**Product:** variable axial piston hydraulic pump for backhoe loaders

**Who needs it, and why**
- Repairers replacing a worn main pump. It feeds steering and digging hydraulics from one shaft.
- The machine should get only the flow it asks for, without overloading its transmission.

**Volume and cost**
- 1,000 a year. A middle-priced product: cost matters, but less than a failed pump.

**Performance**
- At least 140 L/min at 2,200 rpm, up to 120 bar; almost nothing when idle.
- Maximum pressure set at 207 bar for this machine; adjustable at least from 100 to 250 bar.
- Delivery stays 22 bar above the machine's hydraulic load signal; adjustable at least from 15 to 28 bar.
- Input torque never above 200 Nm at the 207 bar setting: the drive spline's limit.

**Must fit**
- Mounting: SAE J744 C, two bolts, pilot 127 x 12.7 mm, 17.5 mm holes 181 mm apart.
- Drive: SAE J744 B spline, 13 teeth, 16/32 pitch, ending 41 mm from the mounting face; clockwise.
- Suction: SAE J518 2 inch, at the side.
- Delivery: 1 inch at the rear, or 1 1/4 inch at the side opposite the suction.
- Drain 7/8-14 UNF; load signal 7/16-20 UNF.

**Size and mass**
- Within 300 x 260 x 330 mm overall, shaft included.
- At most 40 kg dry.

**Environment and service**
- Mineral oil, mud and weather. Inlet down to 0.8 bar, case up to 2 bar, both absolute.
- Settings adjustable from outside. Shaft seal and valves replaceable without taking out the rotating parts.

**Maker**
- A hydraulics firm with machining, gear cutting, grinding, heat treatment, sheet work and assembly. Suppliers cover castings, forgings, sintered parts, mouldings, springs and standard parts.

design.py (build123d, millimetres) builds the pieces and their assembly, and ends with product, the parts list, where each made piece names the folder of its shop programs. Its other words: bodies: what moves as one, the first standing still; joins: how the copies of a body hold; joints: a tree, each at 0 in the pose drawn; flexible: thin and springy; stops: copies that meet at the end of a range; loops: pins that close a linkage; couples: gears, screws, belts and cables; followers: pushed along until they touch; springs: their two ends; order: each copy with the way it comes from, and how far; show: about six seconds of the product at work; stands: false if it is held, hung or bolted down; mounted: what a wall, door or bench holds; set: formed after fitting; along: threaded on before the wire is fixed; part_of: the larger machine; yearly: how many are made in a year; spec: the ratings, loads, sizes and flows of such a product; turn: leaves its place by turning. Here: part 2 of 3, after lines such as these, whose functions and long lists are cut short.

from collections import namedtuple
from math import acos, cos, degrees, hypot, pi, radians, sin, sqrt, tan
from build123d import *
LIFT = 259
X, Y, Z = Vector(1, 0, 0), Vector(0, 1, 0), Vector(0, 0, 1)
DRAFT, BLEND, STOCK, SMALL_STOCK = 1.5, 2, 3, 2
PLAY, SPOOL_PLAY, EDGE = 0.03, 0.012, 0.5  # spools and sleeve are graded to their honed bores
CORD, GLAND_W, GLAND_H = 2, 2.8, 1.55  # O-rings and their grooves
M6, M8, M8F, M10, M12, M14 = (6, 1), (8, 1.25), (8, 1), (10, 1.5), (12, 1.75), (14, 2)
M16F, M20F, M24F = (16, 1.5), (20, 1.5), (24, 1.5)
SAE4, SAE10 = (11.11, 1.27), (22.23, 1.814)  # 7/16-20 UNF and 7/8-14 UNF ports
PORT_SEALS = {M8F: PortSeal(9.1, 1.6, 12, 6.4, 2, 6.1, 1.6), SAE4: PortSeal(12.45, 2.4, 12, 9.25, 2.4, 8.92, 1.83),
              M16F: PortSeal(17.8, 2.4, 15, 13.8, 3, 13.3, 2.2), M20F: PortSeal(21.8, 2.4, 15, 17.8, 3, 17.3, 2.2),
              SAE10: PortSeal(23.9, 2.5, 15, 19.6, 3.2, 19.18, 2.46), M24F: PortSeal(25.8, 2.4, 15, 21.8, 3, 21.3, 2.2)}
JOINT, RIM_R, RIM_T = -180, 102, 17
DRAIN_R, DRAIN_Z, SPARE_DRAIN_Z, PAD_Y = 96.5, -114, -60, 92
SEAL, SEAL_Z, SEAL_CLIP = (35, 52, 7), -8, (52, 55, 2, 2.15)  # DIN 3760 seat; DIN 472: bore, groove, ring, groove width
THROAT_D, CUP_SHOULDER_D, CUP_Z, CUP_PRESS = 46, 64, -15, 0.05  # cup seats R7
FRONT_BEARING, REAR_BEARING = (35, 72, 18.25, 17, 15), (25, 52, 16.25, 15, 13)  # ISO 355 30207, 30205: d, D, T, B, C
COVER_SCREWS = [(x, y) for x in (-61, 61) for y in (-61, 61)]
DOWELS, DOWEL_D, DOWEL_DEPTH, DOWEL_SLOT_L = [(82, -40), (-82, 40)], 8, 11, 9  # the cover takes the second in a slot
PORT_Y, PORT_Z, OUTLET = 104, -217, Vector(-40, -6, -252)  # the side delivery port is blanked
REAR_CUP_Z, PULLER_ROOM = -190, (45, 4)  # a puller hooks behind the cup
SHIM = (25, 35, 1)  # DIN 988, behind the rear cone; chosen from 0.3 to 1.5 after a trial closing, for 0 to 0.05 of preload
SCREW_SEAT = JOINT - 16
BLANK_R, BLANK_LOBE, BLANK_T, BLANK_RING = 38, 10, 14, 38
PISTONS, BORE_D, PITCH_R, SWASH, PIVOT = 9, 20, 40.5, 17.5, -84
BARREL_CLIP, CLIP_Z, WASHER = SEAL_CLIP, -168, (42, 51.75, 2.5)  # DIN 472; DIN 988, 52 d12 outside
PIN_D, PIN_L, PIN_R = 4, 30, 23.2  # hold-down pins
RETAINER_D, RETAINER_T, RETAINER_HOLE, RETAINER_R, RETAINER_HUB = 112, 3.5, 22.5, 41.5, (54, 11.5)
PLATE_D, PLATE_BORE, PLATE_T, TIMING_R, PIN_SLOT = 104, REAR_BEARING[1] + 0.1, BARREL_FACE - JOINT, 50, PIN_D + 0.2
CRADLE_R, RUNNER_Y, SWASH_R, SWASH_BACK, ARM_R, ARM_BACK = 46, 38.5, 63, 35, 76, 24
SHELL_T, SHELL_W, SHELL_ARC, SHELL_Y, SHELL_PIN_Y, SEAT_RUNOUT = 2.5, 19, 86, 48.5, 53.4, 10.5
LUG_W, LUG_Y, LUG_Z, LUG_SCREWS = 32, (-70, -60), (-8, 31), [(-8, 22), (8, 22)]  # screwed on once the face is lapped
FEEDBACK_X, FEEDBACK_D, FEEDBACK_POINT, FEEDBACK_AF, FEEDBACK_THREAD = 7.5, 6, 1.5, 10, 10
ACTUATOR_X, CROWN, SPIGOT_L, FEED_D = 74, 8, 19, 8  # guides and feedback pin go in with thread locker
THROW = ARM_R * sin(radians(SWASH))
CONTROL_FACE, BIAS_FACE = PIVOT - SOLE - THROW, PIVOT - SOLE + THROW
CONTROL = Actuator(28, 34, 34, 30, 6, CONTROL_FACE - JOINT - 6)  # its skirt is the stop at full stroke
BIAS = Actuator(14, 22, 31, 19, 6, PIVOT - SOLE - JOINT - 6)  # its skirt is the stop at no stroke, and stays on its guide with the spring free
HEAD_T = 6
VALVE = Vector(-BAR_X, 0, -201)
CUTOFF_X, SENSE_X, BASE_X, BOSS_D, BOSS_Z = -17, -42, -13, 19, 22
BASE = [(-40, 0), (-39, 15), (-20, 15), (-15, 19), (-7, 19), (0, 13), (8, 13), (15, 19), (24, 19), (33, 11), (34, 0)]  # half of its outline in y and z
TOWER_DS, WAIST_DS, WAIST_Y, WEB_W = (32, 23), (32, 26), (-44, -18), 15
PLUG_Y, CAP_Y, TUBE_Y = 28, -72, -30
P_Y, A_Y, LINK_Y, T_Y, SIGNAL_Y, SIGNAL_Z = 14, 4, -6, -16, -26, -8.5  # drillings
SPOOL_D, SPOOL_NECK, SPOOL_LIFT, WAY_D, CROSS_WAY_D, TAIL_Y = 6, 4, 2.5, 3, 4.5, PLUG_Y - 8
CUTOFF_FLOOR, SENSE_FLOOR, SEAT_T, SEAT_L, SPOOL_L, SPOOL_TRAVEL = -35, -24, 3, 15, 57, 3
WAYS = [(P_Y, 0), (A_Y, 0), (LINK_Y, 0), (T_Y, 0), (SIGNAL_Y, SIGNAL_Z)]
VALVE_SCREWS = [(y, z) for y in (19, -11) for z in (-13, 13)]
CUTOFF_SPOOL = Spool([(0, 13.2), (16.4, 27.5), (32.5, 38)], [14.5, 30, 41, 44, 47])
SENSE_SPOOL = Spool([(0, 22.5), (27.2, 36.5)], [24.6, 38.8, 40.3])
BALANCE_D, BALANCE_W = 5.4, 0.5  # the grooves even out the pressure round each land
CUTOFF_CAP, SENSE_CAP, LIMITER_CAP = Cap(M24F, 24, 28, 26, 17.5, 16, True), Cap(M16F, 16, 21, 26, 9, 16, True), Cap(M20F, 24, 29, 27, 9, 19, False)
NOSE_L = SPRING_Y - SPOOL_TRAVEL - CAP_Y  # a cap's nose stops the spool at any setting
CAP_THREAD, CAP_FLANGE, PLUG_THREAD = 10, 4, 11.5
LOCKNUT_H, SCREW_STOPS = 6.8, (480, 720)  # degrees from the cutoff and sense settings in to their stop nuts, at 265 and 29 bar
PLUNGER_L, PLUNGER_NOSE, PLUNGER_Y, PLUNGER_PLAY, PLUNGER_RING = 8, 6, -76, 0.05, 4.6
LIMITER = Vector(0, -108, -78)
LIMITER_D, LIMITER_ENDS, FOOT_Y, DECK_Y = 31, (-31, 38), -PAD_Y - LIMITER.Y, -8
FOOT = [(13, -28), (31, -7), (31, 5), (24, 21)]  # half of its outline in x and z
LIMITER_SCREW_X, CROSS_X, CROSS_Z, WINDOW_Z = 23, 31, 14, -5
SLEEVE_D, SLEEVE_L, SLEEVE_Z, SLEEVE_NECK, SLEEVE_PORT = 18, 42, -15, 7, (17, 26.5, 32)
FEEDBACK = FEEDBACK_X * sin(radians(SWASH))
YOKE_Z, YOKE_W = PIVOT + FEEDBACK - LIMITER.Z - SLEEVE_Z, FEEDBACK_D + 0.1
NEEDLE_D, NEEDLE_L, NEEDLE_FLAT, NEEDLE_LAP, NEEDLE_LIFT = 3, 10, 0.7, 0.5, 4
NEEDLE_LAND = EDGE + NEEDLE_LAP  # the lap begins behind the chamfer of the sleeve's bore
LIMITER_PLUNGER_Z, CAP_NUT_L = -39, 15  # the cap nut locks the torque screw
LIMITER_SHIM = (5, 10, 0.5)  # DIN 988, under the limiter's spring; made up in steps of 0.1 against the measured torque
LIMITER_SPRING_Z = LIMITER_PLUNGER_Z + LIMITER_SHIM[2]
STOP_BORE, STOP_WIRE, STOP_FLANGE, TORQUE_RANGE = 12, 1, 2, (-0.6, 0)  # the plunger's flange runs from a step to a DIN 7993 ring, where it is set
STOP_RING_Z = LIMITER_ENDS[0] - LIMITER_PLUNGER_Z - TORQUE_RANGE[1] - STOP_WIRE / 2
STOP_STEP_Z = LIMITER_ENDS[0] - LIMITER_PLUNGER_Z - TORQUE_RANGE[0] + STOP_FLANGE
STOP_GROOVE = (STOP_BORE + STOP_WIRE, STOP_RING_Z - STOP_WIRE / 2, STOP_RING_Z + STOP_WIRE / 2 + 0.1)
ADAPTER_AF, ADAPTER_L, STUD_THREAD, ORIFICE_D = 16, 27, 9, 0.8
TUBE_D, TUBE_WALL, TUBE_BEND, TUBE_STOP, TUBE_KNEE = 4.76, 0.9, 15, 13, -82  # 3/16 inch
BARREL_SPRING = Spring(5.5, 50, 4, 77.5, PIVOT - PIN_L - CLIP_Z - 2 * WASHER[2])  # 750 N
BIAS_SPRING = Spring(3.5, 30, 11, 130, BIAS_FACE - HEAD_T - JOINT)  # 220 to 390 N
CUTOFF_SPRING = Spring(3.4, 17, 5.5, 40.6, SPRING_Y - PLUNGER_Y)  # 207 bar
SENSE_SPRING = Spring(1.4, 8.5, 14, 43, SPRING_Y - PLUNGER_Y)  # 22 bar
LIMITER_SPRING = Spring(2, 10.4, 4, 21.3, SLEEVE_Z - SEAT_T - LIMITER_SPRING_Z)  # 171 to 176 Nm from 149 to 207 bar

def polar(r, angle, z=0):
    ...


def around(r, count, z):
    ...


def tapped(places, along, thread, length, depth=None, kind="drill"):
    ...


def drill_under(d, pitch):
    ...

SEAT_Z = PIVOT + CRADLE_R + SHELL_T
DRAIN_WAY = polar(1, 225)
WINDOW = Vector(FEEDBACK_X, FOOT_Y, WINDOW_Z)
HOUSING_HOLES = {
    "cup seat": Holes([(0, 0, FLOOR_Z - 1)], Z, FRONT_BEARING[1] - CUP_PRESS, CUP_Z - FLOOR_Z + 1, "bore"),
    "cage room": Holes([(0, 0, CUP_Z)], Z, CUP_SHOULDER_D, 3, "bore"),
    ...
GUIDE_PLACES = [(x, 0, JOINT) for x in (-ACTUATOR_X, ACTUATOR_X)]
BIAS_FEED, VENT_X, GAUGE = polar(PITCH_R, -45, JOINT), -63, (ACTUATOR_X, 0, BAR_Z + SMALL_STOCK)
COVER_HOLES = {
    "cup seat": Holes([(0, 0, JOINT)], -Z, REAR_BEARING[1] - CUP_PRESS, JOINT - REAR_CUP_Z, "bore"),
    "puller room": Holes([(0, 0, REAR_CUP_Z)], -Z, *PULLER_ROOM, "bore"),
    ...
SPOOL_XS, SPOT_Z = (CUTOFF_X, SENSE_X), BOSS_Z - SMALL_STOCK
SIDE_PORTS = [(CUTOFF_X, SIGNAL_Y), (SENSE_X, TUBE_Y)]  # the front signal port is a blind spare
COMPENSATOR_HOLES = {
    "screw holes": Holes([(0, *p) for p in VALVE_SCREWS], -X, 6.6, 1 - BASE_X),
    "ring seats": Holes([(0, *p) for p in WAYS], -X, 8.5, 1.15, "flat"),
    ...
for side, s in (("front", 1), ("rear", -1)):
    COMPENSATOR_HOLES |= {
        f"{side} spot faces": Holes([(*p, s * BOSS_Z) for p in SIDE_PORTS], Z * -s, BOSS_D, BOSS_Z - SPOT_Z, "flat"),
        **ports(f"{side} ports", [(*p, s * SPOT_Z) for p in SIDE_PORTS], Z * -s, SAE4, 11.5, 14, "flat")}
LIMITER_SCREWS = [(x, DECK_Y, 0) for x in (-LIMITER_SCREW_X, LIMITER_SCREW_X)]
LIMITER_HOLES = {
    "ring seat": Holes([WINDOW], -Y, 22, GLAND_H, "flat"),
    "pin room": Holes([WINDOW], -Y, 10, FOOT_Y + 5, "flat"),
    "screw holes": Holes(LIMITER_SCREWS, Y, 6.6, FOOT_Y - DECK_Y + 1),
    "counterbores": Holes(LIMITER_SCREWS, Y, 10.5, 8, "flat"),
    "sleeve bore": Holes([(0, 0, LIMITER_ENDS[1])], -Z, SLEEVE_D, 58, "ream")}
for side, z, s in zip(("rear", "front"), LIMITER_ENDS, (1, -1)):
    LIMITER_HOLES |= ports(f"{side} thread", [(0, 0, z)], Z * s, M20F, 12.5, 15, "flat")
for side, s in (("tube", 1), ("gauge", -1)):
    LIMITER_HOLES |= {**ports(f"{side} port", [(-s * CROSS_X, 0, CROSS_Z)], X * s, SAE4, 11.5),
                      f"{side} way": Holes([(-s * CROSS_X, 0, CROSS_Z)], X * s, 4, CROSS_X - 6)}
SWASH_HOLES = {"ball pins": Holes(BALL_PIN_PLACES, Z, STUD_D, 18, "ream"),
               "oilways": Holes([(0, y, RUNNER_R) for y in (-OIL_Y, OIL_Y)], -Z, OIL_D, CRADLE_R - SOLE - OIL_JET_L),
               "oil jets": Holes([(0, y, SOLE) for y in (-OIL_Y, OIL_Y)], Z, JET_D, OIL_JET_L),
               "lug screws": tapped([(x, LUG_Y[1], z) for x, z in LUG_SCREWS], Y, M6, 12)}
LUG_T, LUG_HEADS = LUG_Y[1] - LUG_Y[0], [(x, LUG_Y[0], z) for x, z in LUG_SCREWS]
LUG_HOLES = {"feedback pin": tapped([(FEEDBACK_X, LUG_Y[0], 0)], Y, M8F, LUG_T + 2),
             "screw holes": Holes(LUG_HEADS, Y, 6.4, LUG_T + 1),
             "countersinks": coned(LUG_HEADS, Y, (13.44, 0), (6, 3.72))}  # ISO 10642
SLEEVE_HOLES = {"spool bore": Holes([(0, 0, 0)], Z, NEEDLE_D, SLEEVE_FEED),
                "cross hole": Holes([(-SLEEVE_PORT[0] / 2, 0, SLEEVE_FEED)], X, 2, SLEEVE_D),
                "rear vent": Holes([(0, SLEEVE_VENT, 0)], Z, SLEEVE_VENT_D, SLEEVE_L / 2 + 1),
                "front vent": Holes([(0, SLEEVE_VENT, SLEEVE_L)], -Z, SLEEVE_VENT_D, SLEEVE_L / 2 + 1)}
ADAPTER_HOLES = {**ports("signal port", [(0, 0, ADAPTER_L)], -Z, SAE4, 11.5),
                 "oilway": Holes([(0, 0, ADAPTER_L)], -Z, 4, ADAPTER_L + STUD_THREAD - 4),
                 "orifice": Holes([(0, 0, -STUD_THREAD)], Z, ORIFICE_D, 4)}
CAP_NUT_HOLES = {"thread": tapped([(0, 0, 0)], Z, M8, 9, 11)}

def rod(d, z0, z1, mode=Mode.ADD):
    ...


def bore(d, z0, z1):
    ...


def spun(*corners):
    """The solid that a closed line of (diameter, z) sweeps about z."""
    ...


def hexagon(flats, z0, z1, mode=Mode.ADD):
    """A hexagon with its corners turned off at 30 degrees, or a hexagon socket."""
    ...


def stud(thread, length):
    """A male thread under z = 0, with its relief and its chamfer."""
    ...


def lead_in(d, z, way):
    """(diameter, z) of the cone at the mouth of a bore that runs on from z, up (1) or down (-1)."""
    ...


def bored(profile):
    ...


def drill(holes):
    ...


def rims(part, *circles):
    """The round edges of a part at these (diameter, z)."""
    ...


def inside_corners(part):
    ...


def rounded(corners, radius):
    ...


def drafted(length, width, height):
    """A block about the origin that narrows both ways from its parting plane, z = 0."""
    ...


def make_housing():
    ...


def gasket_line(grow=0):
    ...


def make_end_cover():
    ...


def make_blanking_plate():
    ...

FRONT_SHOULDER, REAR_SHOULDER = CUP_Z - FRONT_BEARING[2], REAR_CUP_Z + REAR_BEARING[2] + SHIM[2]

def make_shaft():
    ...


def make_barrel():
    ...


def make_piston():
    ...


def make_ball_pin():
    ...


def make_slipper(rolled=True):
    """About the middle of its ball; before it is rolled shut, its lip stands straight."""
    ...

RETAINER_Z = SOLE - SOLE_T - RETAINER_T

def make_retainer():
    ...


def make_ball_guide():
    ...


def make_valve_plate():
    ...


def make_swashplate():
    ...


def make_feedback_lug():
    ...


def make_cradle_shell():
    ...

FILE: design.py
def make_actuator_piston(size):
    """Its face is at z = 0."""
    with BuildPart() as piston:
        rod(size.skirt, -size.length, 0)
        rod(size.head, -HEAD_T, 0)
        bore(size.bore, -size.length, -CROWN)
        chamfer(rims(piston, (size.head, 0), (size.skirt, -size.length), (size.bore, -size.length)), EDGE)
    return piston.part


def guide_top(size):
    return size.collar + size.length - CROWN - 3


def make_actuator_guide(size):
    with BuildPart() as guide:
        with BuildSketch():
            RegularPolygon(size.hexagon / 2, 6, major_radius=False)
        extrude(amount=size.collar)
        rod(size.bore - PLAY, size.collar, guide_top(size))
        chamfer(rims(guide, (size.bore - PLAY, guide_top(size))), EDGE)
        stud(M16F, SPIGOT_L)
        bore(FEED_D, -SPIGOT_L, guide_top(size))
    return guide.part


FEEDBACK_HEX, FEEDBACK_L = PAD_Y + LUG_Y[0] - 1, LUG_Y[0] - LIMITER.Y + 4


def make_feedback_pin():
    with BuildPart() as pin:
        hexagon(FEEDBACK_AF, 0, FEEDBACK_HEX)
        rod(FEEDBACK_D, FEEDBACK_HEX, FEEDBACK_L)
        chamfer(rims(pin, (FEEDBACK_D, FEEDBACK_L)), FEEDBACK_POINT)  # finds the sleeve's groove as the limiter goes on
        stud(M8F, FEEDBACK_THREAD)
    return pin.part


# Valves
def compensator_casting():
    y0, y1 = CAP_Y - SMALL_STOCK, PLUG_Y + SMALL_STOCK
    with BuildPart() as casting:
        with BuildSketch(Plane.XZ.offset(-WAIST_Y[1] - 1)):  # the waist
            with BuildLine():
                large, small = (CenterArc((x, 0), d / 2, start, arc) for x, d, start, arc in zip(SPOOL_XS, WAIST_DS, (-97, 97), (194, 166)))
                Line(large @ 1, small @ 0)
                Line(small @ 1, large @ 0)
            make_face()
        extrude(amount=WAIST_Y[1] - WAIST_Y[0] + 2, dir=-Y)
        add(Pos(0, sum(WAIST_Y) / 2) * drafted(200, WAIST_Y[1] - WAIST_Y[0], 60), mode=Mode.INTERSECT)
        with BuildSketch(Plane.XZ.offset(-WAIST_Y[0] - 2)) as towers:  # spring housings
            for x, d in zip(SPOOL_XS, TOWER_DS):
                with Locations((x, 0)):
                    Circle(d / 2)
            fillet([v for v in towers.vertices() if abs(v.Y) > 1], 4)
        extrude(amount=WAIST_Y[0] - y0 + 3)
        with BuildSketch():  # port bosses
            with Locations(SIDE_PORTS):
                Circle(BOSS_D / 2)
        extrude(amount=BOSS_Z, both=True, taper=2)
        fillet(inside_corners(casting.solid()).group_by(Axis.X)[0], BLEND - EDGE)
        with BuildPart() as base:
            extrude(Plane.YZ * rounded(BASE + [(y, -z) for y, z in reversed(BASE) if z], 4), 20, both=True)
            add(Pos((BASE_X + SMALL_STOCK) / 2, 0) * drafted(SMALL_STOCK - BASE_X, 100, 60), mode=Mode.INTERSECT)
            with BuildSketch(Plane.XZ.offset(-SIGNAL_Y)):  # the web that holds the spools
                SlotCenterPoint(((SENSE_X + BASE_X + 4) / 2, 0), (SENSE_X, 0), WEB_W)
            extrude(amount=SIGNAL_Y - y1 - 1)
        add(Pos(0, (y0 + y1) / 2) * drafted(200, y1 - y0, 60), mode=Mode.INTERSECT)
        fillet(inside_corners(casting.solid()).sort_by(SortBy.LENGTH)[-2:], BLEND)
    return casting.part


def make_compensator_body():
    casting = compensator_casting()
    with BuildPart() as body:
        add(casting)
        with Locations((0, CAP_Y, 0)):
            Box(70, PLUG_Y - CAP_Y, 60, align=(Align.MAX, Align.MIN, Align.CENTER), mode=Mode.INTERSECT)
        drill(COMPENSATOR_HOLES)
    return body.part


def limiter_foot(grow=0):
    half = [(x + grow, z + (grow if z > 0 else -grow)) for x, z in FOOT]
    return rounded(half + [(-x, z) for x, z in reversed(half)], 6)


def limiter_casting():
    z0, z1 = LIMITER_ENDS
    with BuildPart() as casting:
        extrude(Plane.XZ * limiter_foot(), -DECK_Y, taper=DRAFT)
        fillet(casting.edges().group_by(Axis.Y)[0], 1.5)
        extrude(Plane.XZ * limiter_foot(), FOOT_Y + SMALL_STOCK, dir=Y, taper=DRAFT)
        rod(LIMITER_D, z0 - 5, z1 + 5)
        with Locations((0, 0, CROSS_Z)):
            Cylinder(10, 2 * CROSS_X + 10, rotation=(0, 90, 0))
        add(Pos(0, 0, (z0 + z1) / 2) * Rot(90, 0, 0) * drafted(2 * (CROSS_X + SMALL_STOCK), z1 - z0 + 2 * SMALL_STOCK, 50), mode=Mode.INTERSECT)
        fillet([edge for edge in inside_corners(casting.solid()) if edge.length > 20], BLEND)
    return casting.part


def make_limiter_body():
    casting, (z0, z1) = limiter_casting(), LIMITER_ENDS
    with BuildPart() as body:
        add(casting)
        with Locations((0, FOOT_Y, z0)):
            Box(2 * CROSS_X, 40, z1 - z0, align=(Align.CENTER, Align.MAX, Align.MIN), mode=Mode.INTERSECT)
        drill(LIMITER_HOLES)
    return body.part


def make_spool(size):
    with BuildPart() as spool:
        rod(SPOOL_D - SPOOL_PLAY, 0, SPOOL_L)
        chamfer(rims(spool, (SPOOL_D - SPOOL_PLAY, SPOOL_L)), EDGE)
        for z0, z1 in size.necks:
            add(Pos(0, 0, z0) * make_ring(SPOOL_NECK, SPOOL_D, z1 - z0), mode=Mode.SUBTRACT)
        with Locations(*[Z * z for z in size.grooves]):
            add(make_ring(BALANCE_D, SPOOL_D, BALANCE_W), mode=Mode.SUBTRACT)
    return spool.part


def stem_d(spring):
    return int(spring.outer - 2 * spring.wire - 0.5)


def collar_d(cap):
    """A seat's collar runs in the chamber under this cap."""
    return drill_under(*cap.thread) - 0.2


def make_spring_seat(cap, spring):
    """Oil passes its collar at two flats."""
    with BuildPart() as seat:
        rod(collar_d(cap), 0, SEAT_T)
        Box(cap.bore, 30, 30, mode=Mode.INTERSECT)
        rod(stem_d(spring), SEAT_T, SEAT_L)
        chamfer(rims(seat, (stem_d(spring), SEAT_L)), EDGE)
    return seat.part


def make_plunger(cap, spring, flange=0):
    """It carries the spring on z = 0 and seals the adjusting screw."""
    d = cap.bore - PLUNGER_PLAY
    with BuildPart() as plunger:
        rod(d, 0, flange + PLUNGER_L)
        rod(stem_d(spring), -PLUNGER_NOSE, 0)
        if flange:
            rod(STOP_BORE - 0.2, 0, flange)
        chamfer(rims(plunger, (stem_d(spring), -PLUNGER_NOSE), (d, flange + PLUNGER_L)), EDGE)
        add(Pos(0, 0, flange + PLUNGER_RING - GLAND_W / 2) * make_ring(cap.bore - 2 * GLAND_H, cap.bore, GLAND_W), mode=Mode.SUBTRACT)
    return plunger.part


def cap_holes(size):
    return {"adjuster thread": tapped([(0, 0, size.length)], -Z, M8, size.length - size.depth)}


def cap_mouth(size):
    """(diameter, z) from a cap's open end to where its plunger bore begins."""
    if size.nose:
        return lead_in(size.bore, -NOSE_L, 1)
    return [*lead_in(STOP_BORE, -CAP_THREAD, 1), (STOP_BORE, STOP_STEP_Z), *lead_in(size.bore, STOP_STEP_Z, 1)]


def make_spring_cap(size):
    with BuildPart() as cap:
        hexagon(size.hexagon, 0, size.length)
        rod(size.flange, 0, CAP_FLANGE)
        stud(size.thread, CAP_THREAD)
        if size.nose:
            rod(PORT_SEALS[size.thread].neck, -NOSE_L, -CAP_THREAD)
        else:
            bore(*STOP_GROOVE)
        bored([*cap_mouth(size), (size.bore, size.depth)])
        drill(cap_holes(size))
    return cap.part


def make_cap_nut():
    with BuildPart() as nut:
        hexagon(LIMITER_CAP.hexagon, 0, CAP_NUT_L)
        drill(CAP_NUT_HOLES)
    return nut.part


def make_limiter_sleeve():
    d, z0, z1 = SLEEVE_PORT
    with BuildPart() as sleeve:
        rod(SLEEVE_D - SPOOL_PLAY, 0, SLEEVE_L)
        chamfer(sleeve.edges().filter_by(GeomType.CIRCLE), EDGE)
        add(Pos(0, 0, YOKE_Z - YOKE_W / 2) * make_ring(SLEEVE_NECK, SLEEVE_D, YOKE_W), mode=Mode.SUBTRACT)
        add(Pos(0, 0, z0) * make_ring(d, SLEEVE_D, z1 - z0), mode=Mode.SUBTRACT)
        drill(SLEEVE_HOLES)
        chamfer(rims(sleeve, (NEEDLE_D, 0)), EDGE)
    return sleeve.part


NEEDLE_TOP = SLEEVE_Z - LIMITER_PLUNGER_Z - PLUNGER_NOSE - NEEDLE_LIFT


def make_limiter_spool():
    with BuildPart() as spool:
        rod(LIMITER_SPRING.outer, 0, SEAT_T)
        rod(stem_d(LIMITER_SPRING), SEAT_T, NEEDLE_TOP)
        chamfer(rims(spool, (stem_d(LIMITER_SPRING), NEEDLE_TOP)), EDGE)
        rod(NEEDLE_D - SPOOL_PLAY, -NEEDLE_L, 0)
        with Locations((NEEDLE_FLAT, 0, -NEEDLE_LAND)):  # spill flat
            Box(NEEDLE_D, NEEDLE_D, NEEDLE_L, align=(Align.MIN, Align.CENTER, Align.MAX), mode=Mode.SUBTRACT)
    return spool.part


def make_signal_adapter():
    with BuildPart() as adapter:
        hexagon(ADAPTER_AF, 0, ADAPTER_L)
        stud(SAE4, STUD_THREAD)
        drill(ADAPTER_HOLES)
    return adapter.part


TUBE_START, TUBE_END = VALVE + (SENSE_X, TUBE_Y, SPOT_Z + TUBE_STOP), LIMITER + (-CROSS_X - TUBE_STOP, 0, CROSS_Z)
TUBE_ROUTE = [TUBE_START, Vector(TUBE_START.X, TUBE_START.Y, TUBE_END.Z), Vector(TUBE_KNEE, TUBE_END.Y, TUBE_END.Z), TUBE_END]


def make_pilot_tube():
    with BuildPart() as tube:
        with BuildLine():
            FilletPolyline(*TUBE_ROUTE, radius=TUBE_BEND)
        with BuildSketch(Plane(TUBE_START)):
            Circle(TUBE_D / 2)
            Circle(TUBE_D / 2 - TUBE_WALL, mode=Mode.SUBTRACT)
        sweep()
    return tube.part


def make_spring(size):
    return make_ring(size.outer - 2 * size.wire, size.outer, size.fitted_length)


# Bought parts
def make_ring(inner, outer, height):
    return spun((inner, 0), (outer, 0), (outer, height), (inner, height))


def make_o_ring(inner, cord=CORD):
    return Solid.make_torus((inner + cord) / 2, cord / 2)


def make_cover_ring():
    path = gasket_line().wire()
    with BuildPart() as ring:
        with BuildSketch(Plane(path @ 0, z_dir=path % 0)):
            Circle(CORD / 2)
        sweep(path=path)
    return ring.part


def make_bearing(d, outer, width, cone_w, cup_w):
    """Cup, and cone with its rollers; the cup's back is at z = 0."""
    small, large = outer - 12, outer - 5
    cup = spun((small, 0), (outer - 2, 0), (outer, 1), (outer, cup_w), (large, cup_w))
    nose = small + (large - small) * (width - cone_w) / cup_w
    cone = spun((d, width - cone_w), (nose - 0.06, width - cone_w), (large - 0.06, cup_w), (d + 12, width), (d, width))
    return cup, cone


def make_shaft_seal():
    """A pressure seal: a short lip on a thick, steel-backed web."""
    d, outer, width = SEAL
    return spun((d, 2), (d + 4, 2), (d + 4, width / 2), (outer - 4, width / 2), (outer - 4, 0), (outer, 0), (outer, width), (d + 0.6, width), (d - 0.4, 3))


def make_snap_ring():
    return Solid.make_torus(STOP_BORE / 2, STOP_WIRE / 2, major_angle=315)


def make_circlip(d, groove, thickness, _):
    with BuildPart() as clip:
        add(make_ring(d - 7, groove, thickness))
        with Locations((d / 2, 0, 0)):
            Box(12, 9, 6, mode=Mode.SUBTRACT)
        with Locations(polar(d / 2 - 1.5, 17), polar(d / 2 - 1.5, -17)):
            Hole(1.25)
    return clip.part


def make_dowel(d, length):
    with BuildPart() as dowel:
        rod(d, 0, length)
        chamfer(dowel.edges().filter_by(GeomType.CIRCLE), d / 10)
    return dowel.part


def make_socket_screw(d, length, head, height, key):
    with BuildPart() as screw:
        rod(head, 0, height)
        chamfer(rims(screw, (head, height)), EDGE)
        rod(d, -length, 0)
        hexagon(key, height - 0.6 * key, height, Mode.SUBTRACT)
    return screw.part


def make_countersunk_screw(d, length, head, key):
    with BuildPart() as screw:
        add(spun((0, 0), (head, 0), (d, (d - head) / 2), (d, -length), (0, -length)))
        hexagon(key, -0.6 * key, 0, Mode.SUBTRACT)
    return screw.part


def make_hexagon_screw(d, length, flats, height):
    with BuildPart() as screw:
        hexagon(flats, 0, height)
        rod(d, -length, 0)
    return screw.part


def make_shipping_plug(d, length, flange, grip, height):
    with BuildPart() as plug:
        add(spun((0, 0), (flange, 0), (flange, 2), (grip, 3.5), (grip - 2, height), (0, height)))
        fillet(rims(plug, (grip - 2, height), (flange, 2)), 1)
        with Locations(Z * 4), PolarLocations(grip / 2, 10):  # flutes
            Cylinder(grip / 12, height, align=(Align.CENTER, Align.CENTER, Align.MIN), mode=Mode.SUBTRACT)
        rod(d, -length, 0)
    return plug.part


def make_socket_plug(thread, length, head, height, key):
    with BuildPart() as plug:
        rod(head, 0, height)
        chamfer(rims(plug, (head, height)), EDGE)
        stud(thread, length)
        hexagon(key, height - 0.6 * key, height, Mode.SUBTRACT)
    return plug.part


def make_hexagon_plug(thread, length, flats, height):
    with BuildPart() as plug:
        hexagon(flats, 0, height)
        stud(thread, length)
    return plug.part


def make_set_screw(length):
    with BuildPart() as screw:
        add(Pos(0, 0, -length) * make_dowel(M8[0], length))
        hexagon(4, -5, 0, Mode.SUBTRACT)
    return screw.part


def make_locknut():
    with BuildPart() as nut:
        hexagon(13, 0, LOCKNUT_H)
        Hole(M8[0] / 2)
    return nut.part


def make_fitting():
    with BuildPart() as fitting:
        rod(SAE4[0], 0, TUBE_STOP)
        stud(SAE4, STUD_THREAD)
        hexagon(14, 0, 11)
        hexagon(14, TUBE_STOP, 28)
        bore(TUBE_D, TUBE_STOP, 28)
        Hole(TUBE_D / 2 - TUBE_WALL)
    return fitting.part


# Places in the product
def spot(*place):
    return Vector(*place) + Z * LIFT


def at(place, way=Z):
    """A piece's origin at this place of the pump, with its z along way."""
    return Plane(spot(place), x_dir=Z if abs(way.X) > 0.5 else X, z_dir=way).location


def level(z, way=Z):
    return at((0, 0, z), way)


TILT = Rot(0, -SWASH, 0)
NORMAL, UPHILL = Z.rotate(Axis.Y, -SWASH), X.rotate(Axis.Y, -SWASH)
CRADLE = level(PIVOT) * TILT
BALLS = [p + Z * p.X * tan(radians(SWASH)) for p in around(PITCH_R, PISTONS, PIVOT)]
ARM_BALLS = [Z * PIVOT + UPHILL * x for x in (-ARM_R, ARM_R)]
RING_Z = GLAND_H / 2
CUTOFF, SENSE = VALVE + X * CUTOFF_X, VALVE + X * SENSE_X
CUTOFF_TIP, SENSE_TIP = (p + Y * (TAIL_Y - SPOOL_L) for p in (CUTOFF, SENSE))
SIGNAL = CUTOFF + (0, SIGNAL_Y, -SPOT_Z)

if __name__ == "__main__":
    piston, slipper, ball_pin, shell = make_piston(), make_slipper(), make_ball_pin(), make_cradle_shell()
    front_cup, front_cone = make_bearing(*FRONT_BEARING)
    rear_cup, rear_cone = make_bearing(*REAR_BEARING)
    fitting = make_fitting()
    port_plug = make_socket_plug(SAE4, STUD_THREAD, 14.5, 3, 4.76)
    ring = {thread: make_o_ring(seal.inner, seal.cord) for thread, seal in PORT_SEALS.items()}
    under = {thread: Pos(0, 0, -seal.relief / 2) for thread, seal in PORT_SEALS.items()}
    spare_drain, gauge, adapter = at((0, PAD_Y, SPARE_DRAIN_Z), Y), at(GAUGE, -Z), at(SIGNAL, -Z) * Rot(0, 0, 30)
    cutoff_cap, sense_cap = (at(p + Y * CAP_Y, -Y) for p in (CUTOFF, SENSE))
    limiter_cap, limiter_plug = (at(LIMITER + Z * z, way) for z, way in zip(LIMITER_ENDS, (-Z, Z)))
    spool_plugs = [at(p + Y * PLUG_Y, Y) for p in (CUTOFF, SENSE)]
    port_plugs = [at(CUTOFF + (0, SIGNAL_Y, SPOT_Z)), at(SENSE + (0, TUBE_Y, -SPOT_Z), -Z), at(LIMITER + (CROSS_X, 0, CROSS_Z), X)]
    fittings = [at(SENSE + (0, TUBE_Y, SPOT_Z)), at(LIMITER + (-CROSS_X, 0, CROSS_Z), -X)]
    large_plunger, small_plunger = (at(p + Y * PLUNGER_Y, -Y) for p in (CUTOFF, SENSE))
    limiter_plunger = at(LIMITER + Z * LIMITER_PLUNGER_Z, -Z)
    assembly = Compound(children=[
        level(0) * make_housing(),  # Housing-1
        level(0) * make_end_cover(),  # End cover-1
        level(JOINT - RING_Z) * make_cover_ring(),  # Cover O-ring-1
        *[at((*p, JOINT - 10)) * make_dowel(DOWEL_D, 20) for p in DOWELS],  # Cover dowel
        *[at((*p, SCREW_SEAT), -Z) * make_socket_screw(14, 40, 21, 14, 12) for p in COVER_SCREWS],  # Cover screw
        at((0, -PORT_Y, PORT_Z), -Y) * make_blanking_plate(),  # Blanking plate-1
        at((0, -PORT_Y - RING_Z, PORT_Z), -Y) * make_o_ring(BLANK_RING),  # Plate O-ring-1
        *[at(p - Y * BLANK_T, -Y) * make_hexagon_screw(10, 30, 16, 6.4) for p in COVER_HOLES["side bolts"].places],  # Plate bolt
        at(DRAIN_WAY * DRAIN_R + Z * DRAIN_Z, DRAIN_WAY) * make_shipping_plug(SAE10[0], 10, 30, 17, 11),  # Drain cap-1
        spare_drain * make_socket_plug(SAE10, PLUG_THREAD, 28, 4, 9.53),  # Drain plug-1
        spare_drain * under[SAE10] * ring[SAE10],  # Drain plug O-ring-1
        gauge * make_socket_plug(M16F, PLUG_THREAD, 22, 5, 8),  # Gauge plug-1
        gauge * under[M16F] * ring[M16F],  # Gauge plug O-ring-1
        level(0) * make_shaft(),  # Shaft-1
        level(CUP_Z, -Z) * front_cup,  # Front bearing cup-1
        level(CUP_Z, -Z) * front_cone,  # Front bearing cone-1
        level(REAR_CUP_Z) * rear_cup,  # Rear bearing cup-1
        level(REAR_CUP_Z) * rear_cone,  # Rear bearing cone-1
        level(REAR_SHOULDER, -Z) * make_ring(*SHIM),  # Shim-1
        level(SEAL_Z) * make_shaft_seal(),  # Shaft seal-1
        level(SEAL_Z + SEAL[2]) * make_circlip(*SEAL_CLIP),  # Seal circlip-1
        level(0) * make_barrel(),  # Barrel-1
        level(CLIP_Z, -Z) * make_circlip(*BARREL_CLIP),  # Barrel circlip-1
        *[level(z) * make_ring(*WASHER) for z in (PIVOT - PIN_L - WASHER[2], CLIP_Z)],  # Support washer
        level(CLIP_Z + WASHER[2]) * make_spring(BARREL_SPRING),  # Barrel spring-1
        *[at(p, -Z) * make_dowel(PIN_D, PIN_L) for p in around(PIN_R, 3, PIVOT)],  # Hold-down pin
        level(PIVOT) * make_ball_guide(),  # Ball guide-1
        CRADLE * make_retainer(),  # Retainer-1
        *[at(p) * piston for p in BALLS],  # Piston
        *[at(p) * TILT * slipper for p in BALLS],  # Slipper
        level(JOINT) * make_valve_plate(),  # Valve plate-1
        at((TIMING_R, 0, JOINT - 6.4)) * make_dowel(PIN_D, 10),  # Timing pin-1
        CRADLE * make_swashplate(),  # Swashplate-1
        *[level(PIVOT) * Rot(0, 0, turn) * Pos(0, SHELL_Y) * shell for turn in (180, 0)],  # Cradle shell
        *[at((0, y, SEAT_Z - 2)) * make_dowel(PIN_D, 8) for y in (-SHELL_PIN_Y, SHELL_PIN_Y)],  # Shell pin
        *[at(p) * TILT * Rot(180, 0, 0) * ball_pin for p in ARM_BALLS],  # Ball pin
        *[at(p, -Z) * slipper for p in ARM_BALLS],  # Slipper
        at(GUIDE_PLACES[0]) * make_actuator_guide(CONTROL),  # Control guide-1
        at((-ACTUATOR_X, 0, CONTROL_FACE)) * make_actuator_piston(CONTROL),  # Control piston-1
        at(GUIDE_PLACES[1]) * make_actuator_guide(BIAS),  # Bias guide-1
        at((ACTUATOR_X, 0, BIAS_FACE)) * make_actuator_piston(BIAS),  # Bias piston-1
        at(GUIDE_PLACES[1]) * make_spring(BIAS_SPRING),  # Bias spring-1
        CRADLE * make_feedback_lug(),  # Feedback lug-1
        *[CRADLE * Pos(p) * Rot(90, 0, 0) * make_countersunk_screw(6, 20, 13.44, 4) for p in LUG_HEADS],  # Lug screw
        CRADLE * Pos(FEEDBACK_X, LUG_Y[0]) * Rot(90, 0, 0) * make_feedback_pin(),  # Feedback pin-1
        at(VALVE) * make_compensator_body(),  # Compensator body-1
        *[at(VALVE + (-0.6, *p), -X) * make_o_ring(5.5, 1.5) for p in WAYS],  # Valve O-ring
        *[at(VALVE + (BASE_X + 1, *p), -X) * make_socket_screw(6, 25, 10, 6, 5) for p in VALVE_SCREWS],  # Compensator screw
        *[place * make_socket_plug(M8F, PLUG_Y - TAIL_Y, 12, 4, 4) for place in spool_plugs],  # Spool plug
        *[place * under[M8F] * ring[M8F] for place in spool_plugs],  # Spool plug O-ring
        at(CUTOFF + Y * TAIL_Y, -Y) * make_spool(CUTOFF_SPOOL),  # Cutoff spool-1
        at(CUTOFF_TIP, -Y) * make_spring_seat(CUTOFF_CAP, CUTOFF_SPRING),  # Cutoff seat-1
        at(CUTOFF + Y * PLUNGER_Y, Y) * make_spring(CUTOFF_SPRING),  # Cutoff spring-1
        large_plunger * make_plunger(CUTOFF_CAP, CUTOFF_SPRING),  # Large plunger-1
        large_plunger * Pos(0, 0, PLUNGER_RING) * make_o_ring(14),  # Large plunger O-ring-1
        cutoff_cap * make_spring_cap(CUTOFF_CAP),  # Cutoff cap-1
        cutoff_cap * under[M24F] * ring[M24F],  # Cutoff cap O-ring-1
        at(SENSE + Y * TAIL_Y, -Y) * make_spool(SENSE_SPOOL),  # Sense spool-1
        at(SENSE_TIP, -Y) * make_spring_seat(SENSE_CAP, SENSE_SPRING),  # Sense seat-1
        at(SENSE + Y * PLUNGER_Y, Y) * make_spring(SENSE_SPRING),  # Sense spring-1
        small_plunger * make_plunger(SENSE_CAP, SENSE_SPRING),  # Small plunger-1
        limiter_plunger * make_plunger(LIMITER_CAP, LIMITER_SPRING, STOP_FLANGE),  # Limiter plunger-1
        *[place * Pos(0, 0, PLUNGER_RING) * make_o_ring(5.5) for place in (small_plunger, limiter_plunger * Pos(0, 0, STOP_FLANGE))],  # Small plunger O-ring
        sense_cap * make_spring_cap(SENSE_CAP),  # Sense cap-1
        sense_cap * under[M16F] * ring[M16F],  # Sense cap O-ring-1
        *[at(p + Y * (PLUNGER_Y - PLUNGER_L - 35), -Y) * make_set_screw(35) for p in (CUTOFF, SENSE)],  # Adjusting screw
        *[at(p + Y * (CAP_Y - CUTOFF_CAP.length), -Y) * make_locknut() for p in (CUTOFF, SENSE)],  # Locknut
        *[at(p + Y * (CAP_Y - CUTOFF_CAP.length - LOCKNUT_H - M8[1] * turn / 360), -Y) * make_locknut() for p, turn in zip((CUTOFF, SENSE), SCREW_STOPS)],  # Stop nut
        adapter * make_signal_adapter(),  # Signal adapter-1
        at(SIGNAL - Z * ADAPTER_L, -Z) * make_shipping_plug(SAE4[0], 8, 16, 12.5, 10),  # Signal cap-1
        *[place * port_plug for place in port_plugs],  # Port plug
        *[place * fitting for place in fittings],  # Tube fitting
        *[place * under[SAE4] * ring[SAE4] for place in [*port_plugs, *fittings, adapter]],  # Port O-ring
        level(0) * make_pilot_tube(),  # Pilot tube-1
        at(LIMITER) * make_limiter_body(),  # Limiter body-1
        at(LIMITER + WINDOW - Y * RING_Z, -Y) * make_o_ring(18),  # Limiter O-ring-1
        *[at(LIMITER + p + Y * 8, -Y) * make_socket_screw(6, 25, 10, 6, 5) for p in LIMITER_SCREWS],  # Limiter screw
        limiter_plug * make_hexagon_plug(M20F, CAP_THREAD, 24, 7),  # Limiter plug-1
        at(LIMITER + Z * SLEEVE_Z) * make_limiter_sleeve(),  # Limiter sleeve-1
        at(LIMITER + Z * SLEEVE_Z, -Z) * make_limiter_spool(),  # Limiter spool-1
        at(LIMITER + Z * LIMITER_SPRING_Z) * make_spring(LIMITER_SPRING),  # Limiter spring-1
        at(LIMITER + Z * LIMITER_PLUNGER_Z) * make_ring(*LIMITER_SHIM),  # Limiter shim-1
        limiter_cap * make_spring_cap(LIMITER_CAP),  # Limiter cap-1
        limiter_cap * Pos(0, 0, STOP_RING_Z) * make_snap_ring(),  # Stop ring-1
        *[place * under[M20F] * ring[M20F] for place in (limiter_cap, limiter_plug)],  # Limiter cap O-ring
        at(LIMITER + Z * (LIMITER_PLUNGER_Z - STOP_FLANGE - PLUNGER_L - 16), -Z) * make_set_screw(16),  # Torque screw-1
        at(LIMITER + Z * (LIMITER_ENDS[0] - LIMITER_CAP.length), -Z) * make_cap_nut(),  # Cap nut-1
    ])


def copies(name, count):
    return [f"{name}-{k + 1}" for k in range(count)]


def put(names, way=None, travel=40):
    return {"put": [names] if isinstance(names, str) else names} | ({"from": way, "travel": travel} if way else {})


def joint(name, kind, on, place, axis, span=None, **more):
    """A joint that moves the body of its own name."""
    return {"name": name, "type": kind, "on": on, "moves": name, "at": spot(place), "axis": axis} | ({"range": span} if span else {}) | more


def setting(name, place, inward, span, holders, slackened, **more):
    """An adjusting screw, which turns once its nut is slackened."""
    screw, nut = f"{name} screw", f"{name} nut"
    return [joint(screw, "screw", "case", place, inward, span, pitch=M8[1], after={nut: slackened}, holds_by=holders),
            joint(nut, "screw", screw, place, -inward, [0, slackened], pitch=M8[1], **more)]


def threaded(name, thread, length, finish, **more):
    return {"bought": name, "finish": finish, "threads": [male(thread, length)]} | more


def male(thread, length):
    return {"male": True, "d": thread[0], "pitch": thread[1], "from": [0, 0, 0], "to": [0, 0, -length]}


def females(holes):
    return [{"male": False, "d": h.d, "pitch": h.pitch, "from": p, "to": Vector(p) + h.along * h.threaded}
            for h in holes.values() if h.pitch for p in h.places]


def through_retainer(k):
    """The way of a piston out of its hole in the retainer."""
    hole = polar(RETAINER_R, 360 * k / PISTONS, RETAINER_Z + RETAINER_T / 2).rotate(Axis.Y, -SWASH) + Z * PIVOT
    return [NORMAL * 8, hole + Z * 4 - BALLS[k] - NORMAL * 8, Z * 80]


GREY, YELLOW = "#6f787d paint", "#e6e619 plastic"
IRON, NODULAR, BRONZE, PLATE_STEEL = "cast iron GJL-300", "ductile iron GJS-600", "phosphor bronze", "structural steel S355"
CASE_STEEL, BEARING_STEEL, BAR_STEEL = "case-hardening steel 16MnCr5", "bearing steel 100Cr6", "free-cutting steel 11SMnPb30"
HARD_BRONZE, SHAFT_STEEL = "bronze CuAl10", "alloy steel 34CrNiMo6"
MADE = [
    (IRON, GREY, ["Housing"]),
    (NODULAR, GREY, ["End cover", "Compensator body", "Limiter body"]),
    (NODULAR, "steel", ["Swashplate"]),
    (BRONZE, "bronze", ["Slipper"]),
    (HARD_BRONZE, "bronze", ["Barrel", "Cradle shell"]),
    (SHAFT_STEEL, "steel", ["Shaft"]),
    (CASE_STEEL, "steel", ["Piston", "Retainer", "Ball guide", "Ball pin", "Control piston", "Control guide",
                           "Bias piston", "Bias guide", "Feedback pin", "Limiter sleeve"]),
    (BEARING_STEEL, "steel", ["Valve plate", "Cutoff spool", "Sense spool", "Limiter spool"]),
    (BAR_STEEL, "steel", ["Cutoff seat", "Sense seat", "Large plunger", "Small plunger", "Limiter plunger"]),
    (BAR_STEEL, GREY, ["Cutoff cap", "Sense cap", "Limiter cap", "Cap nut", "Signal adapter"]),
    (PLATE_STEEL, "steel", ["Feedback lug"]),
    (PLATE_STEEL, GREY, ["Blanking plate"]),
    ("mild steel S235", GREY, ["Pilot tube"]),
    ("spring steel", "steel", ["Barrel spring", "Bias spring", "Cutoff spring", "Sense spring", "Limiter spring"])]
THREADS = {
    "Housing": females(HOUSING_HOLES), "End cover": females(COVER_HOLES), "Swashplate": females(SWASH_HOLES),
    "Compensator body": females(COMPENSATOR_HOLES), "Limiter body": females(LIMITER_HOLES), "Feedback lug": females(LUG_HOLES),
    "Control guide": [male(M16F, SPIGOT_L)], "Bias guide": [male(M16F, SPIGOT_L)], "Feedback pin": [male(M8F, FEEDBACK_THREAD)],
    **{name: [male(cap.thread, CAP_THREAD), *females(cap_holes(cap))]
       for name, cap in (("Cutoff cap", CUTOFF_CAP), ("Sense cap", SENSE_CAP), ("Limiter cap", LIMITER_CAP))},
    "Signal adapter": [male(SAE4, STUD_THREAD), *females(ADAPTER_HOLES)], "Cap nut": females(CAP_NUT_HOLES)}
O_RINGS = {"Plate": "38x2", "Valve": "5.5x1.5", "Large plunger": "14x2", "Small plunger": "5.5x2", "Limiter": "18x2"} | {
    name: "{}x{}".format(*PORT_SEALS[thread][-2:]) for name, thread in [
        ("Cutoff cap", M24F), ("Sense cap", M16F), ("Limiter cap", M20F), ("Port", SAE4), ("Spool plug", M8F), ("Gauge plug", M16F), ("Drain plug", SAE10)]}
BAR, PISTON_NEWTONS, NEWTON_METRES = 280, 8800, 321  # the frame's rating; the cutoff's stop comes before it, at 265 bar
TORQUE_TURNS = [360 * travel / M8[1] for travel in TORQUE_RANGE]
NUMBERS = range(1, PISTONS + 1)
HALF_STROKE = PITCH_R * tan(radians(SWASH))

product = {
    "name": "Variable axial piston hydraulic pump",
    "yearly": 1000,
    "part_of": "backhoe loader",
    "stands": False,
    "mounted": ["Housing-1"],

    "pieces": {
        **{name: {"folder": name.lower().replace(" ", "_"), "material": material, "finish": finish, "threads": THREADS.get(name, []),
                  "set": name == "Slipper"} for material, finish, names in MADE for name in names},
        **{f"{name} O-ring": {"bought": f"ORING {size} NBR 90 Shore A", "material": "rubber NBR"} for name, size in O_RINGS.items()},
        "Cover O-ring": {"bought": "O-ring 165 x 2 NBR", "material": "rubber NBR", "finish": "black rubber"},
        **{f"{end} bearing {ring}": {"bought": f"tapered roller bearing {number}", "material": BEARING_STEEL, "finish": "steel"}
           for end, number in (("Front", 30207), ("Rear", 30205)) for ring in ("cup", "cone")},
        "Shaft seal": {"bought": "pressure shaft seal BABSL 35 x 52 x 7 FKM, 4 bar at 2200 rpm", "material": "rubber FKM", "finish": "black rubber"},
        "Seal circlip": {"bought": "circlip DIN 472 52 x 2", "material": "spring steel", "finish": "blackened steel", "flexible": True},
        "Barrel circlip": {"bought": "circlip DIN 472 52 x 2", "material": "spring steel", "finish": "blackened steel", "flexible": True},
        "Stop ring": {"bought": "wire snap ring DIN 7993 B 12", "material": "spring steel", "finish": "blackened steel", "flexible": True},
        "Shim": {"bought": "shim ring DIN 988 25 x 35 x 1", "finish": "steel"},
        "Limiter shim": {"bought": "shim ring DIN 988 5 x 10 x 0.5", "finish": "steel"},
        "Support washer": {"bought": "support washer DIN 988 42 x 52 x 2.5", "finish": "steel"},
        "Cover dowel": {"bought": "ISO2338 8x20"},
        "Hold-down pin": {"bought": "ISO2338 4x30"},
        "Timing pin": {"bought": "ISO2338 4x10"},
        "Shell pin": {"bought": "ISO2338 4x8"},
        "Cover screw": {"bought": "ISO4762 M14x40", "finish": GREY},
        "Plate bolt": {"bought": "ISO4017 M10x30", "finish": GREY},
        "Compensator screw": {"bought": "ISO4762 M6x25", "finish": GREY},
        "Limiter screw": {"bought": "ISO4762 M6x25", "finish": GREY},
        "Lug screw": {"bought": "ISO10642 M6x20"},
        "Adjusting screw": {"bought": "ISO4026 M8x35", "finish": GREY},
        "Torque screw": {"bought": "ISO4026 M8x16"},
        "Locknut": {"bought": "ISO4032 M8", "finish": GREY},
        "Stop nut": {"bought": "ISO4032 M8", "finish": GREY},
        "Drain cap": threaded("threaded shipping plug 7/8-14 UNF", SAE10, 10, YELLOW, material="HDPE"),
        "Signal cap": threaded("threaded shipping plug 7/16-20 UNF", SAE4, 8, YELLOW, material="HDPE"),
        "Drain plug": threaded("socket plug 7/8-14 UNF", SAE10, PLUG_THREAD, GREY),
        "Gauge plug": threaded("socket plug M16x1.5", M16F, PLUG_THREAD, GREY),
        "Spool plug": threaded("socket plug M8x1", M8F, PLUG_Y - TAIL_Y, GREY),
        "Port plug": threaded("socket plug 7/16-20 UNF", SAE4, STUD_THREAD, GREY),
        "Limiter plug": threaded("hexagon plug M20x1.5", M20F, CAP_THREAD, GREY),
        "Tube fitting": threaded("cutting-ring stud fitting, tube 3/16, 7/16-20 UNF", SAE4, STUD_THREAD, GREY)},
    "bodies": {
        "case": ["Housing-1"],
        # barrel and ball guide float on the spline, pushed apart by the barrel spring
        "shaft": ["Shaft-1", "Front bearing cone-1", "Rear bearing cone-1", "Shim-1", "Barrel-1", "Barrel circlip-1", "Barrel spring-1",
                  "Ball guide-1", *copies("Support washer", 2), *copies("Hold-down pin", 3)],
        "swash": ["Swashplate-1", "Feedback lug-1", "Feedback pin-1", *copies("Lug screw", 2), *copies("Ball pin", 2)],
        "retainer": ["Retainer-1"],
        **{f"piston {n}": [f"Piston-{n}"] for n in NUMBERS},
        **{f"slipper {n}": [f"Slipper-{n}"] for n in range(1, PISTONS + 3)},
        "control": ["Control piston-1"], "bias": ["Bias piston-1", "Bias spring-1"],
        "cutoff": ["Cutoff spool-1"], "cutoff seat": ["Cutoff seat-1"], "sense": ["Sense spool-1"], "sense seat": ["Sense seat-1"],
        "sleeve": ["Limiter sleeve-1"], "spill": ["Limiter spool-1"],
        # the plungers only slide as their screws turn
        "cutoff screw": ["Adjusting screw-1", "Stop nut-1", "Large plunger-1", "Large plunger O-ring-1"], "cutoff nut": ["Locknut-1"],
        "sense screw": ["Adjusting screw-2", "Stop nut-2", "Small plunger-1", "Small plunger O-ring-1"], "sense nut": ["Locknut-2"],
        "torque screw": ["Torque screw-1", "Limiter plunger-1", "Limiter shim-1", "Small plunger O-ring-2"], "torque nut": ["Cap nut-1"]},
    "joins": [
        *[[a, b, "press"] for a, b in [
            ("Front bearing cup-1", "Housing-1"), ("Rear bearing cup-1", "End cover-1"), ("Front bearing cone-1", "Shaft-1"),
            ("Shaft seal-1", "Housing-1"), ("Timing pin-1", "End cover-1")]],
        *[[pin, "Housing-1", "press"] for pin in copies("Cover dowel", 2) + copies("Shell pin", 2)],
        *[[pin, "Swashplate-1", "press"] for pin in copies("Ball pin", 2)],
        *[[end, "Pilot tube-1", "crimp"] for end in copies("Tube fitting", 2)],  # nut and cutting ring
        *[[f"Stop nut-{n}", f"Adjusting screw-{n}", "crimp"] for n in (1, 2)]],
    "joints": [
        joint("shaft", "hinge", "case", Z * CUP_Z, -Z),
        joint("swash", "hinge", "case", Z * PIVOT, Y, [0, SWASH]),  # from full stroke to none
        joint("retainer", "hinge", "swash", Z * PIVOT, -NORMAL),
        *[joint(f"piston {n}", "slide", "shaft", p, Z, [PIVOT - p.Z - HALF_STROKE, PIVOT - p.Z + HALF_STROKE]) for n, p in zip(NUMBERS, BALLS)],
        # each slipper floats all ways on the swashplate, within its hole in the retainer
        *[joint(f"slipper {n}", "turn-slide", "retainer", Z * PIVOT, (p - Z * PIVOT).normalized(), {"slide": [-2, 2], "turn": [-3, 3]}, about=NORMAL)
          for n, p in zip(NUMBERS, BALLS)],
        joint("control", "slide", "case", GUIDE_PLACES[0], Z, [0, THROW]),
        joint("bias", "slide", "case", GUIDE_PLACES[1], -Z, [0, THROW]),
        *[joint(f"slipper {n}", "slide", on, p, way, [0, ARM_R - ARM_BALLS[1].X]) for n, on, p, way in zip((10, 11), ("control", "bias"), ARM_BALLS, (-X, X))],
        joint("cutoff", "slide", "case", CUTOFF, -Y, [0, SPOOL_TRAVEL], holds_by="load"),
        joint("cutoff seat", "slide", "case", CUTOFF, -Y, [0, SPOOL_TRAVEL]),
        joint("sense", "slide", "case", SENSE, -Y, [0, SPOOL_TRAVEL], holds_by="load"),
        joint("sense seat", "slide", "case", SENSE, -Y, [0, SPOOL_TRAVEL]),
        joint("sleeve", "slide", "case", LIMITER, -Z, [0, FEEDBACK]),
        joint("spill", "slide", "sleeve", LIMITER + Z * SLEEVE_Z, -Z, [0, NEEDLE_LIFT]),
        *setting("cutoff", CUTOFF + Y * CAP_Y, Y, [-1000, SCREW_STOPS[0]], ["Locknut-1", "Cutoff cap-1"], SCREW_STOPS[0]),  # 85 to 265 bar
        *setting("sense", SENSE + Y * CAP_Y, Y, [-1080, SCREW_STOPS[1]], ["Locknut-2", "Sense cap-1"], SCREW_STOPS[1]),  # 12 to 29 bar
        *setting("torque", LIMITER + Z * LIMITER_PLUNGER_Z, Z, TORQUE_TURNS, ["Cap nut-1", "Limiter cap-1"], 2160, comes_out=True)],  # 70 to 127 bar
    "loops": [
        *[{"between": [f"slipper {n}", f"piston {n}"], "type": "ball", "at": spot(p)} for n, p in zip(NUMBERS, BALLS)],
        *[{"between": [f"slipper {n}", "swash"], "type": "ball", "at": spot(p)} for n, p in zip((10, 11), ARM_BALLS)],
        {"between": ["sleeve", "swash"], "type": "slot", "at": spot(UPHILL * FEEDBACK_X + (0, LIMITER.Y, PIVOT)), "axis": Y, "along": X}],
    # the retainer has no teeth: the necks of the slippers carry it round on the ball guide
    "couples": [{"follows": "retainer", "drive": "shaft", "ratio": 1, "between": ["Retainer-1", "Ball guide-1"]}],
    "followers": [{"joint": f"{name.lower()} seat", "between": [f"{name} seat-1", f"{name} spool-1"], "toward": -1} for name in ("Cutoff", "Sense")],
    "stops": [
        {"joint": "swash", "at": 0, "between": ["Control piston-1", "Control guide-1"]},
        {"joint": "swash", "at": SWASH, "between": ["Bias piston-1", "Bias guide-1"]},
        {"joint": "cutoff", "at": 0, "between": ["Cutoff spool-1", "Spool plug-1"]},
        {"joint": "cutoff seat", "at": SPOOL_TRAVEL, "between": ["Cutoff seat-1", "Cutoff cap-1"]},
        {"joint": "sense", "at": 0, "between": ["Sense spool-1", "Spool plug-2"]},
        {"joint": "sense seat", "at": SPOOL_TRAVEL, "between": ["Sense seat-1", "Sense cap-1"]},
        # a screw's way in ends when its stop nut has the locknut down on the cap
        *[{"joint": f"{name} nut", "at": turn, "between": [f"Locknut-{n}", f"Stop nut-{n}"]}
          for n, name, turn in zip((1, 2), ("cutoff", "sense"), SCREW_STOPS)],
        {"joint": "torque screw", "at": TORQUE_TURNS[0], "between": ["Limiter plunger-1", "Limiter cap-1"]},
        {"joint": "torque screw", "at": TORQUE_TURNS[1], "between": ["Limiter plunger-1", "Stop ring-1"]},
        {"joint": "spill", "at": 0, "between": ["Limiter spool-1", "Limiter sleeve-1"]},
        {"joint": "spill", "at": NEEDLE_LIFT, "between": ["Limiter spool-1", "Limiter plunger-1"]}],
    "springs": [
        {"copy": "Barrel spring-1", "from": ["shaft", spot(0, 0, CLIP_Z + WASHER[2])], "to": ["shaft", spot(0, 0, PIVOT - PIN_L - WASHER[2])]},
        {"copy": "Bias spring-1", "from": ["case", spot(GUIDE_PLACES[1])], "to": ["bias", spot(ACTUATOR_X, 0, BIAS_FACE - HEAD_T)]},
        {"copy": "Cutoff spring-1", "from": ["cutoff screw", spot(CUTOFF + Y * PLUNGER_Y)], "to": ["cutoff seat", spot(CUTOFF_TIP - Y * SEAT_T)]},
        {"copy": "Sense spring-1", "from": ["sense screw", spot(SENSE + Y * PLUNGER_Y)], "to": ["sense seat", spot(SENSE_TIP - Y * SEAT_T)]},
        {"copy": "Limiter spring-1", "from": ["torque screw", spot(LIMITER + Z * LIMITER_SPRING_Z)], "to": ["spill", spot(LIMITER + Z * (SLEEVE_Z - SEAT_T))]}],
    "order": [  # the O-ring of a plug or fitting goes in on its stud
        put("Housing-1"),
        put(copies("Shell pin", 2) + copies("Cover dowel", 2), -Z, 170),
        put(copies("Cradle shell", 2), -Z, 170),
        {"group": "shaft", "steps": [put("Shaft-1"), put("Front bearing cone-1", Z, 80)]},
        put("Front bearing cup-1", -Z, 190), put("@shaft", -Z, 240), put("Shaft seal-1", Z, 60), put("Seal circlip-1", Z, 60),
        *[{"group": f"ball pin {n}", "steps": [put(f"Ball pin-{n}"), put(f"Slipper-{PISTONS + n}", -Z)]} for n in (1, 2)],
        {"group": "cradle", "steps": [put("Swashplate-1"), put("@ball pin 1", -NORMAL), put("@ball pin 2", -NORMAL),
                                      put("Feedback lug-1", -Y), put(copies("Lug screw", 2), -Y)]},
        put("@cradle", -Z, 170),
        *[{"group": f"piston {n}", "steps": [put(f"Piston-{n}"), put(f"Slipper-{n}", NORMAL)]} for n in NUMBERS],
        {"group": "pistons", "steps": [put("Retainer-1"), *[put(f"@piston {n}") | {"path": through_retainer(n - 1)} for n in NUMBERS]]},
        {"group": "rotating group", "steps": [
            put("Barrel-1"), *[put(name, -Z, 70) for name in ("Support washer-1", "Barrel spring-1", "Support washer-2", "Barrel circlip-1")],
            put(copies("Hold-down pin", 3), Z, 50), put("Ball guide-1", Z), put("@pistons", Z, 110)]},
        put("@rotating group", -Z, 150), put("Shim-1", -Z), put("Rear bearing cone-1", -Z),
        {"group": "cover", "steps": [
            put("End cover-1"), put("Rear bearing cup-1", Z),
            *[put(name, Z, 120) for name in ("Timing pin-1", "Control guide-1", "Bias guide-1", "Valve plate-1", "Control piston-1",
                                             "Bias spring-1", "Bias piston-1", "Cover O-ring-1")],
            put("Gauge plug O-ring-1", -Z, 60), put("Gauge plug-1", -Z, 60)]},
        put("@cover", -Z, 130), put(copies("Cover screw", 4), -Z, 120),
        put("Plate O-ring-1", -Y), put("Blanking plate-1", -Y), put(copies("Plate bolt", 4), -Y),
        put("Feedback pin-1", -Y, 70),
        {"group": "torque adjuster", "steps": [put("Limiter plunger-1"), put("Small plunger O-ring-2", -Z), put("Limiter cap-1", -Z),
                                               put("Stop ring-1", Z), put("Limiter cap O-ring-1", Z), put("Torque screw-1", -Z), put("Cap nut-1", -Z)]},
        {"group": "limiter", "steps": [
            put("Limiter body-1"), *[put(name, -Z, 70) for name in ("Limiter sleeve-1", "Limiter spool-1", "Limiter spring-1", "Limiter shim-1", "@torque adjuster")],
            put("Limiter cap O-ring-2", Z), put("Limiter plug-1", Z), put("Port O-ring-3", X), put("Port plug-3", X),
            put("Port O-ring-5", -X), put("Tube fitting-2", -X), put("Limiter O-ring-1", Y)]},
        put("@limiter", -Y), put(copies("Limiter screw", 2), -Y, 50),
        {"group": "cutoff adjuster", "steps": [put("Large plunger-1"), put("Large plunger O-ring-1", -Y), put("Cutoff cap-1", -Y), put("Cutoff cap O-ring-1", Y)]},
        {"group": "sense adjuster", "steps": [put("Small plunger-1"), put("Small plunger O-ring-1", -Y), put("Sense cap-1", -Y), put("Sense cap O-ring-1", Y)]},
        {"group": "compensator", "steps": [
            put("Compensator body-1"), put(["Cutoff spool-1", "Sense spool-1"], Y, 80),
            put(copies("Spool plug O-ring", 2), Y), put(copies("Spool plug", 2), Y),
            put(["Cutoff seat-1", "Sense seat-1"], -Y, 60), put(["Cutoff spring-1", "Sense spring-1"], -Y, 60),
            put("@cutoff adjuster", -Y), put("@sense adjuster", -Y), put(copies("Adjusting screw", 2), -Y), put(copies("Locknut", 2), -Y),
            put(["Port O-ring-1", "Port O-ring-4"], Z), put(["Port plug-1", "Tube fitting-1"], Z),
            put(["Port O-ring-2", "Port O-ring-6"], -Z), put(["Port plug-2", "Signal adapter-1"], -Z),
            put("Pilot tube-1", Z), put(copies("Valve O-ring", len(WAYS)), X)]},
        put("@compensator", -X, 80), put(copies("Compensator screw", 4), -X, 80),  # the tube's nuts are tightened last
        put("Drain plug O-ring-1", Y), put("Drain plug-1", Y),
        put(copies("Stop nut", 2), -Y),  # against a gauge
        put("Drain cap-1", DRAIN_WAY), put("Signal cap-1", -Z)],
    "show": [
        {"move": {"shaft": 720, "swash": 0}, "seconds": 2.5, "steady": True},
        {"move": {"shaft": 1080, "sense": SPOOL_LIFT, "swash": SWASH}, "seconds": 1.5, "steady": True},
        {"move": {"shaft": 1440, "sense": 0, "swash": 0}, "seconds": 1.5, "steady": True}],
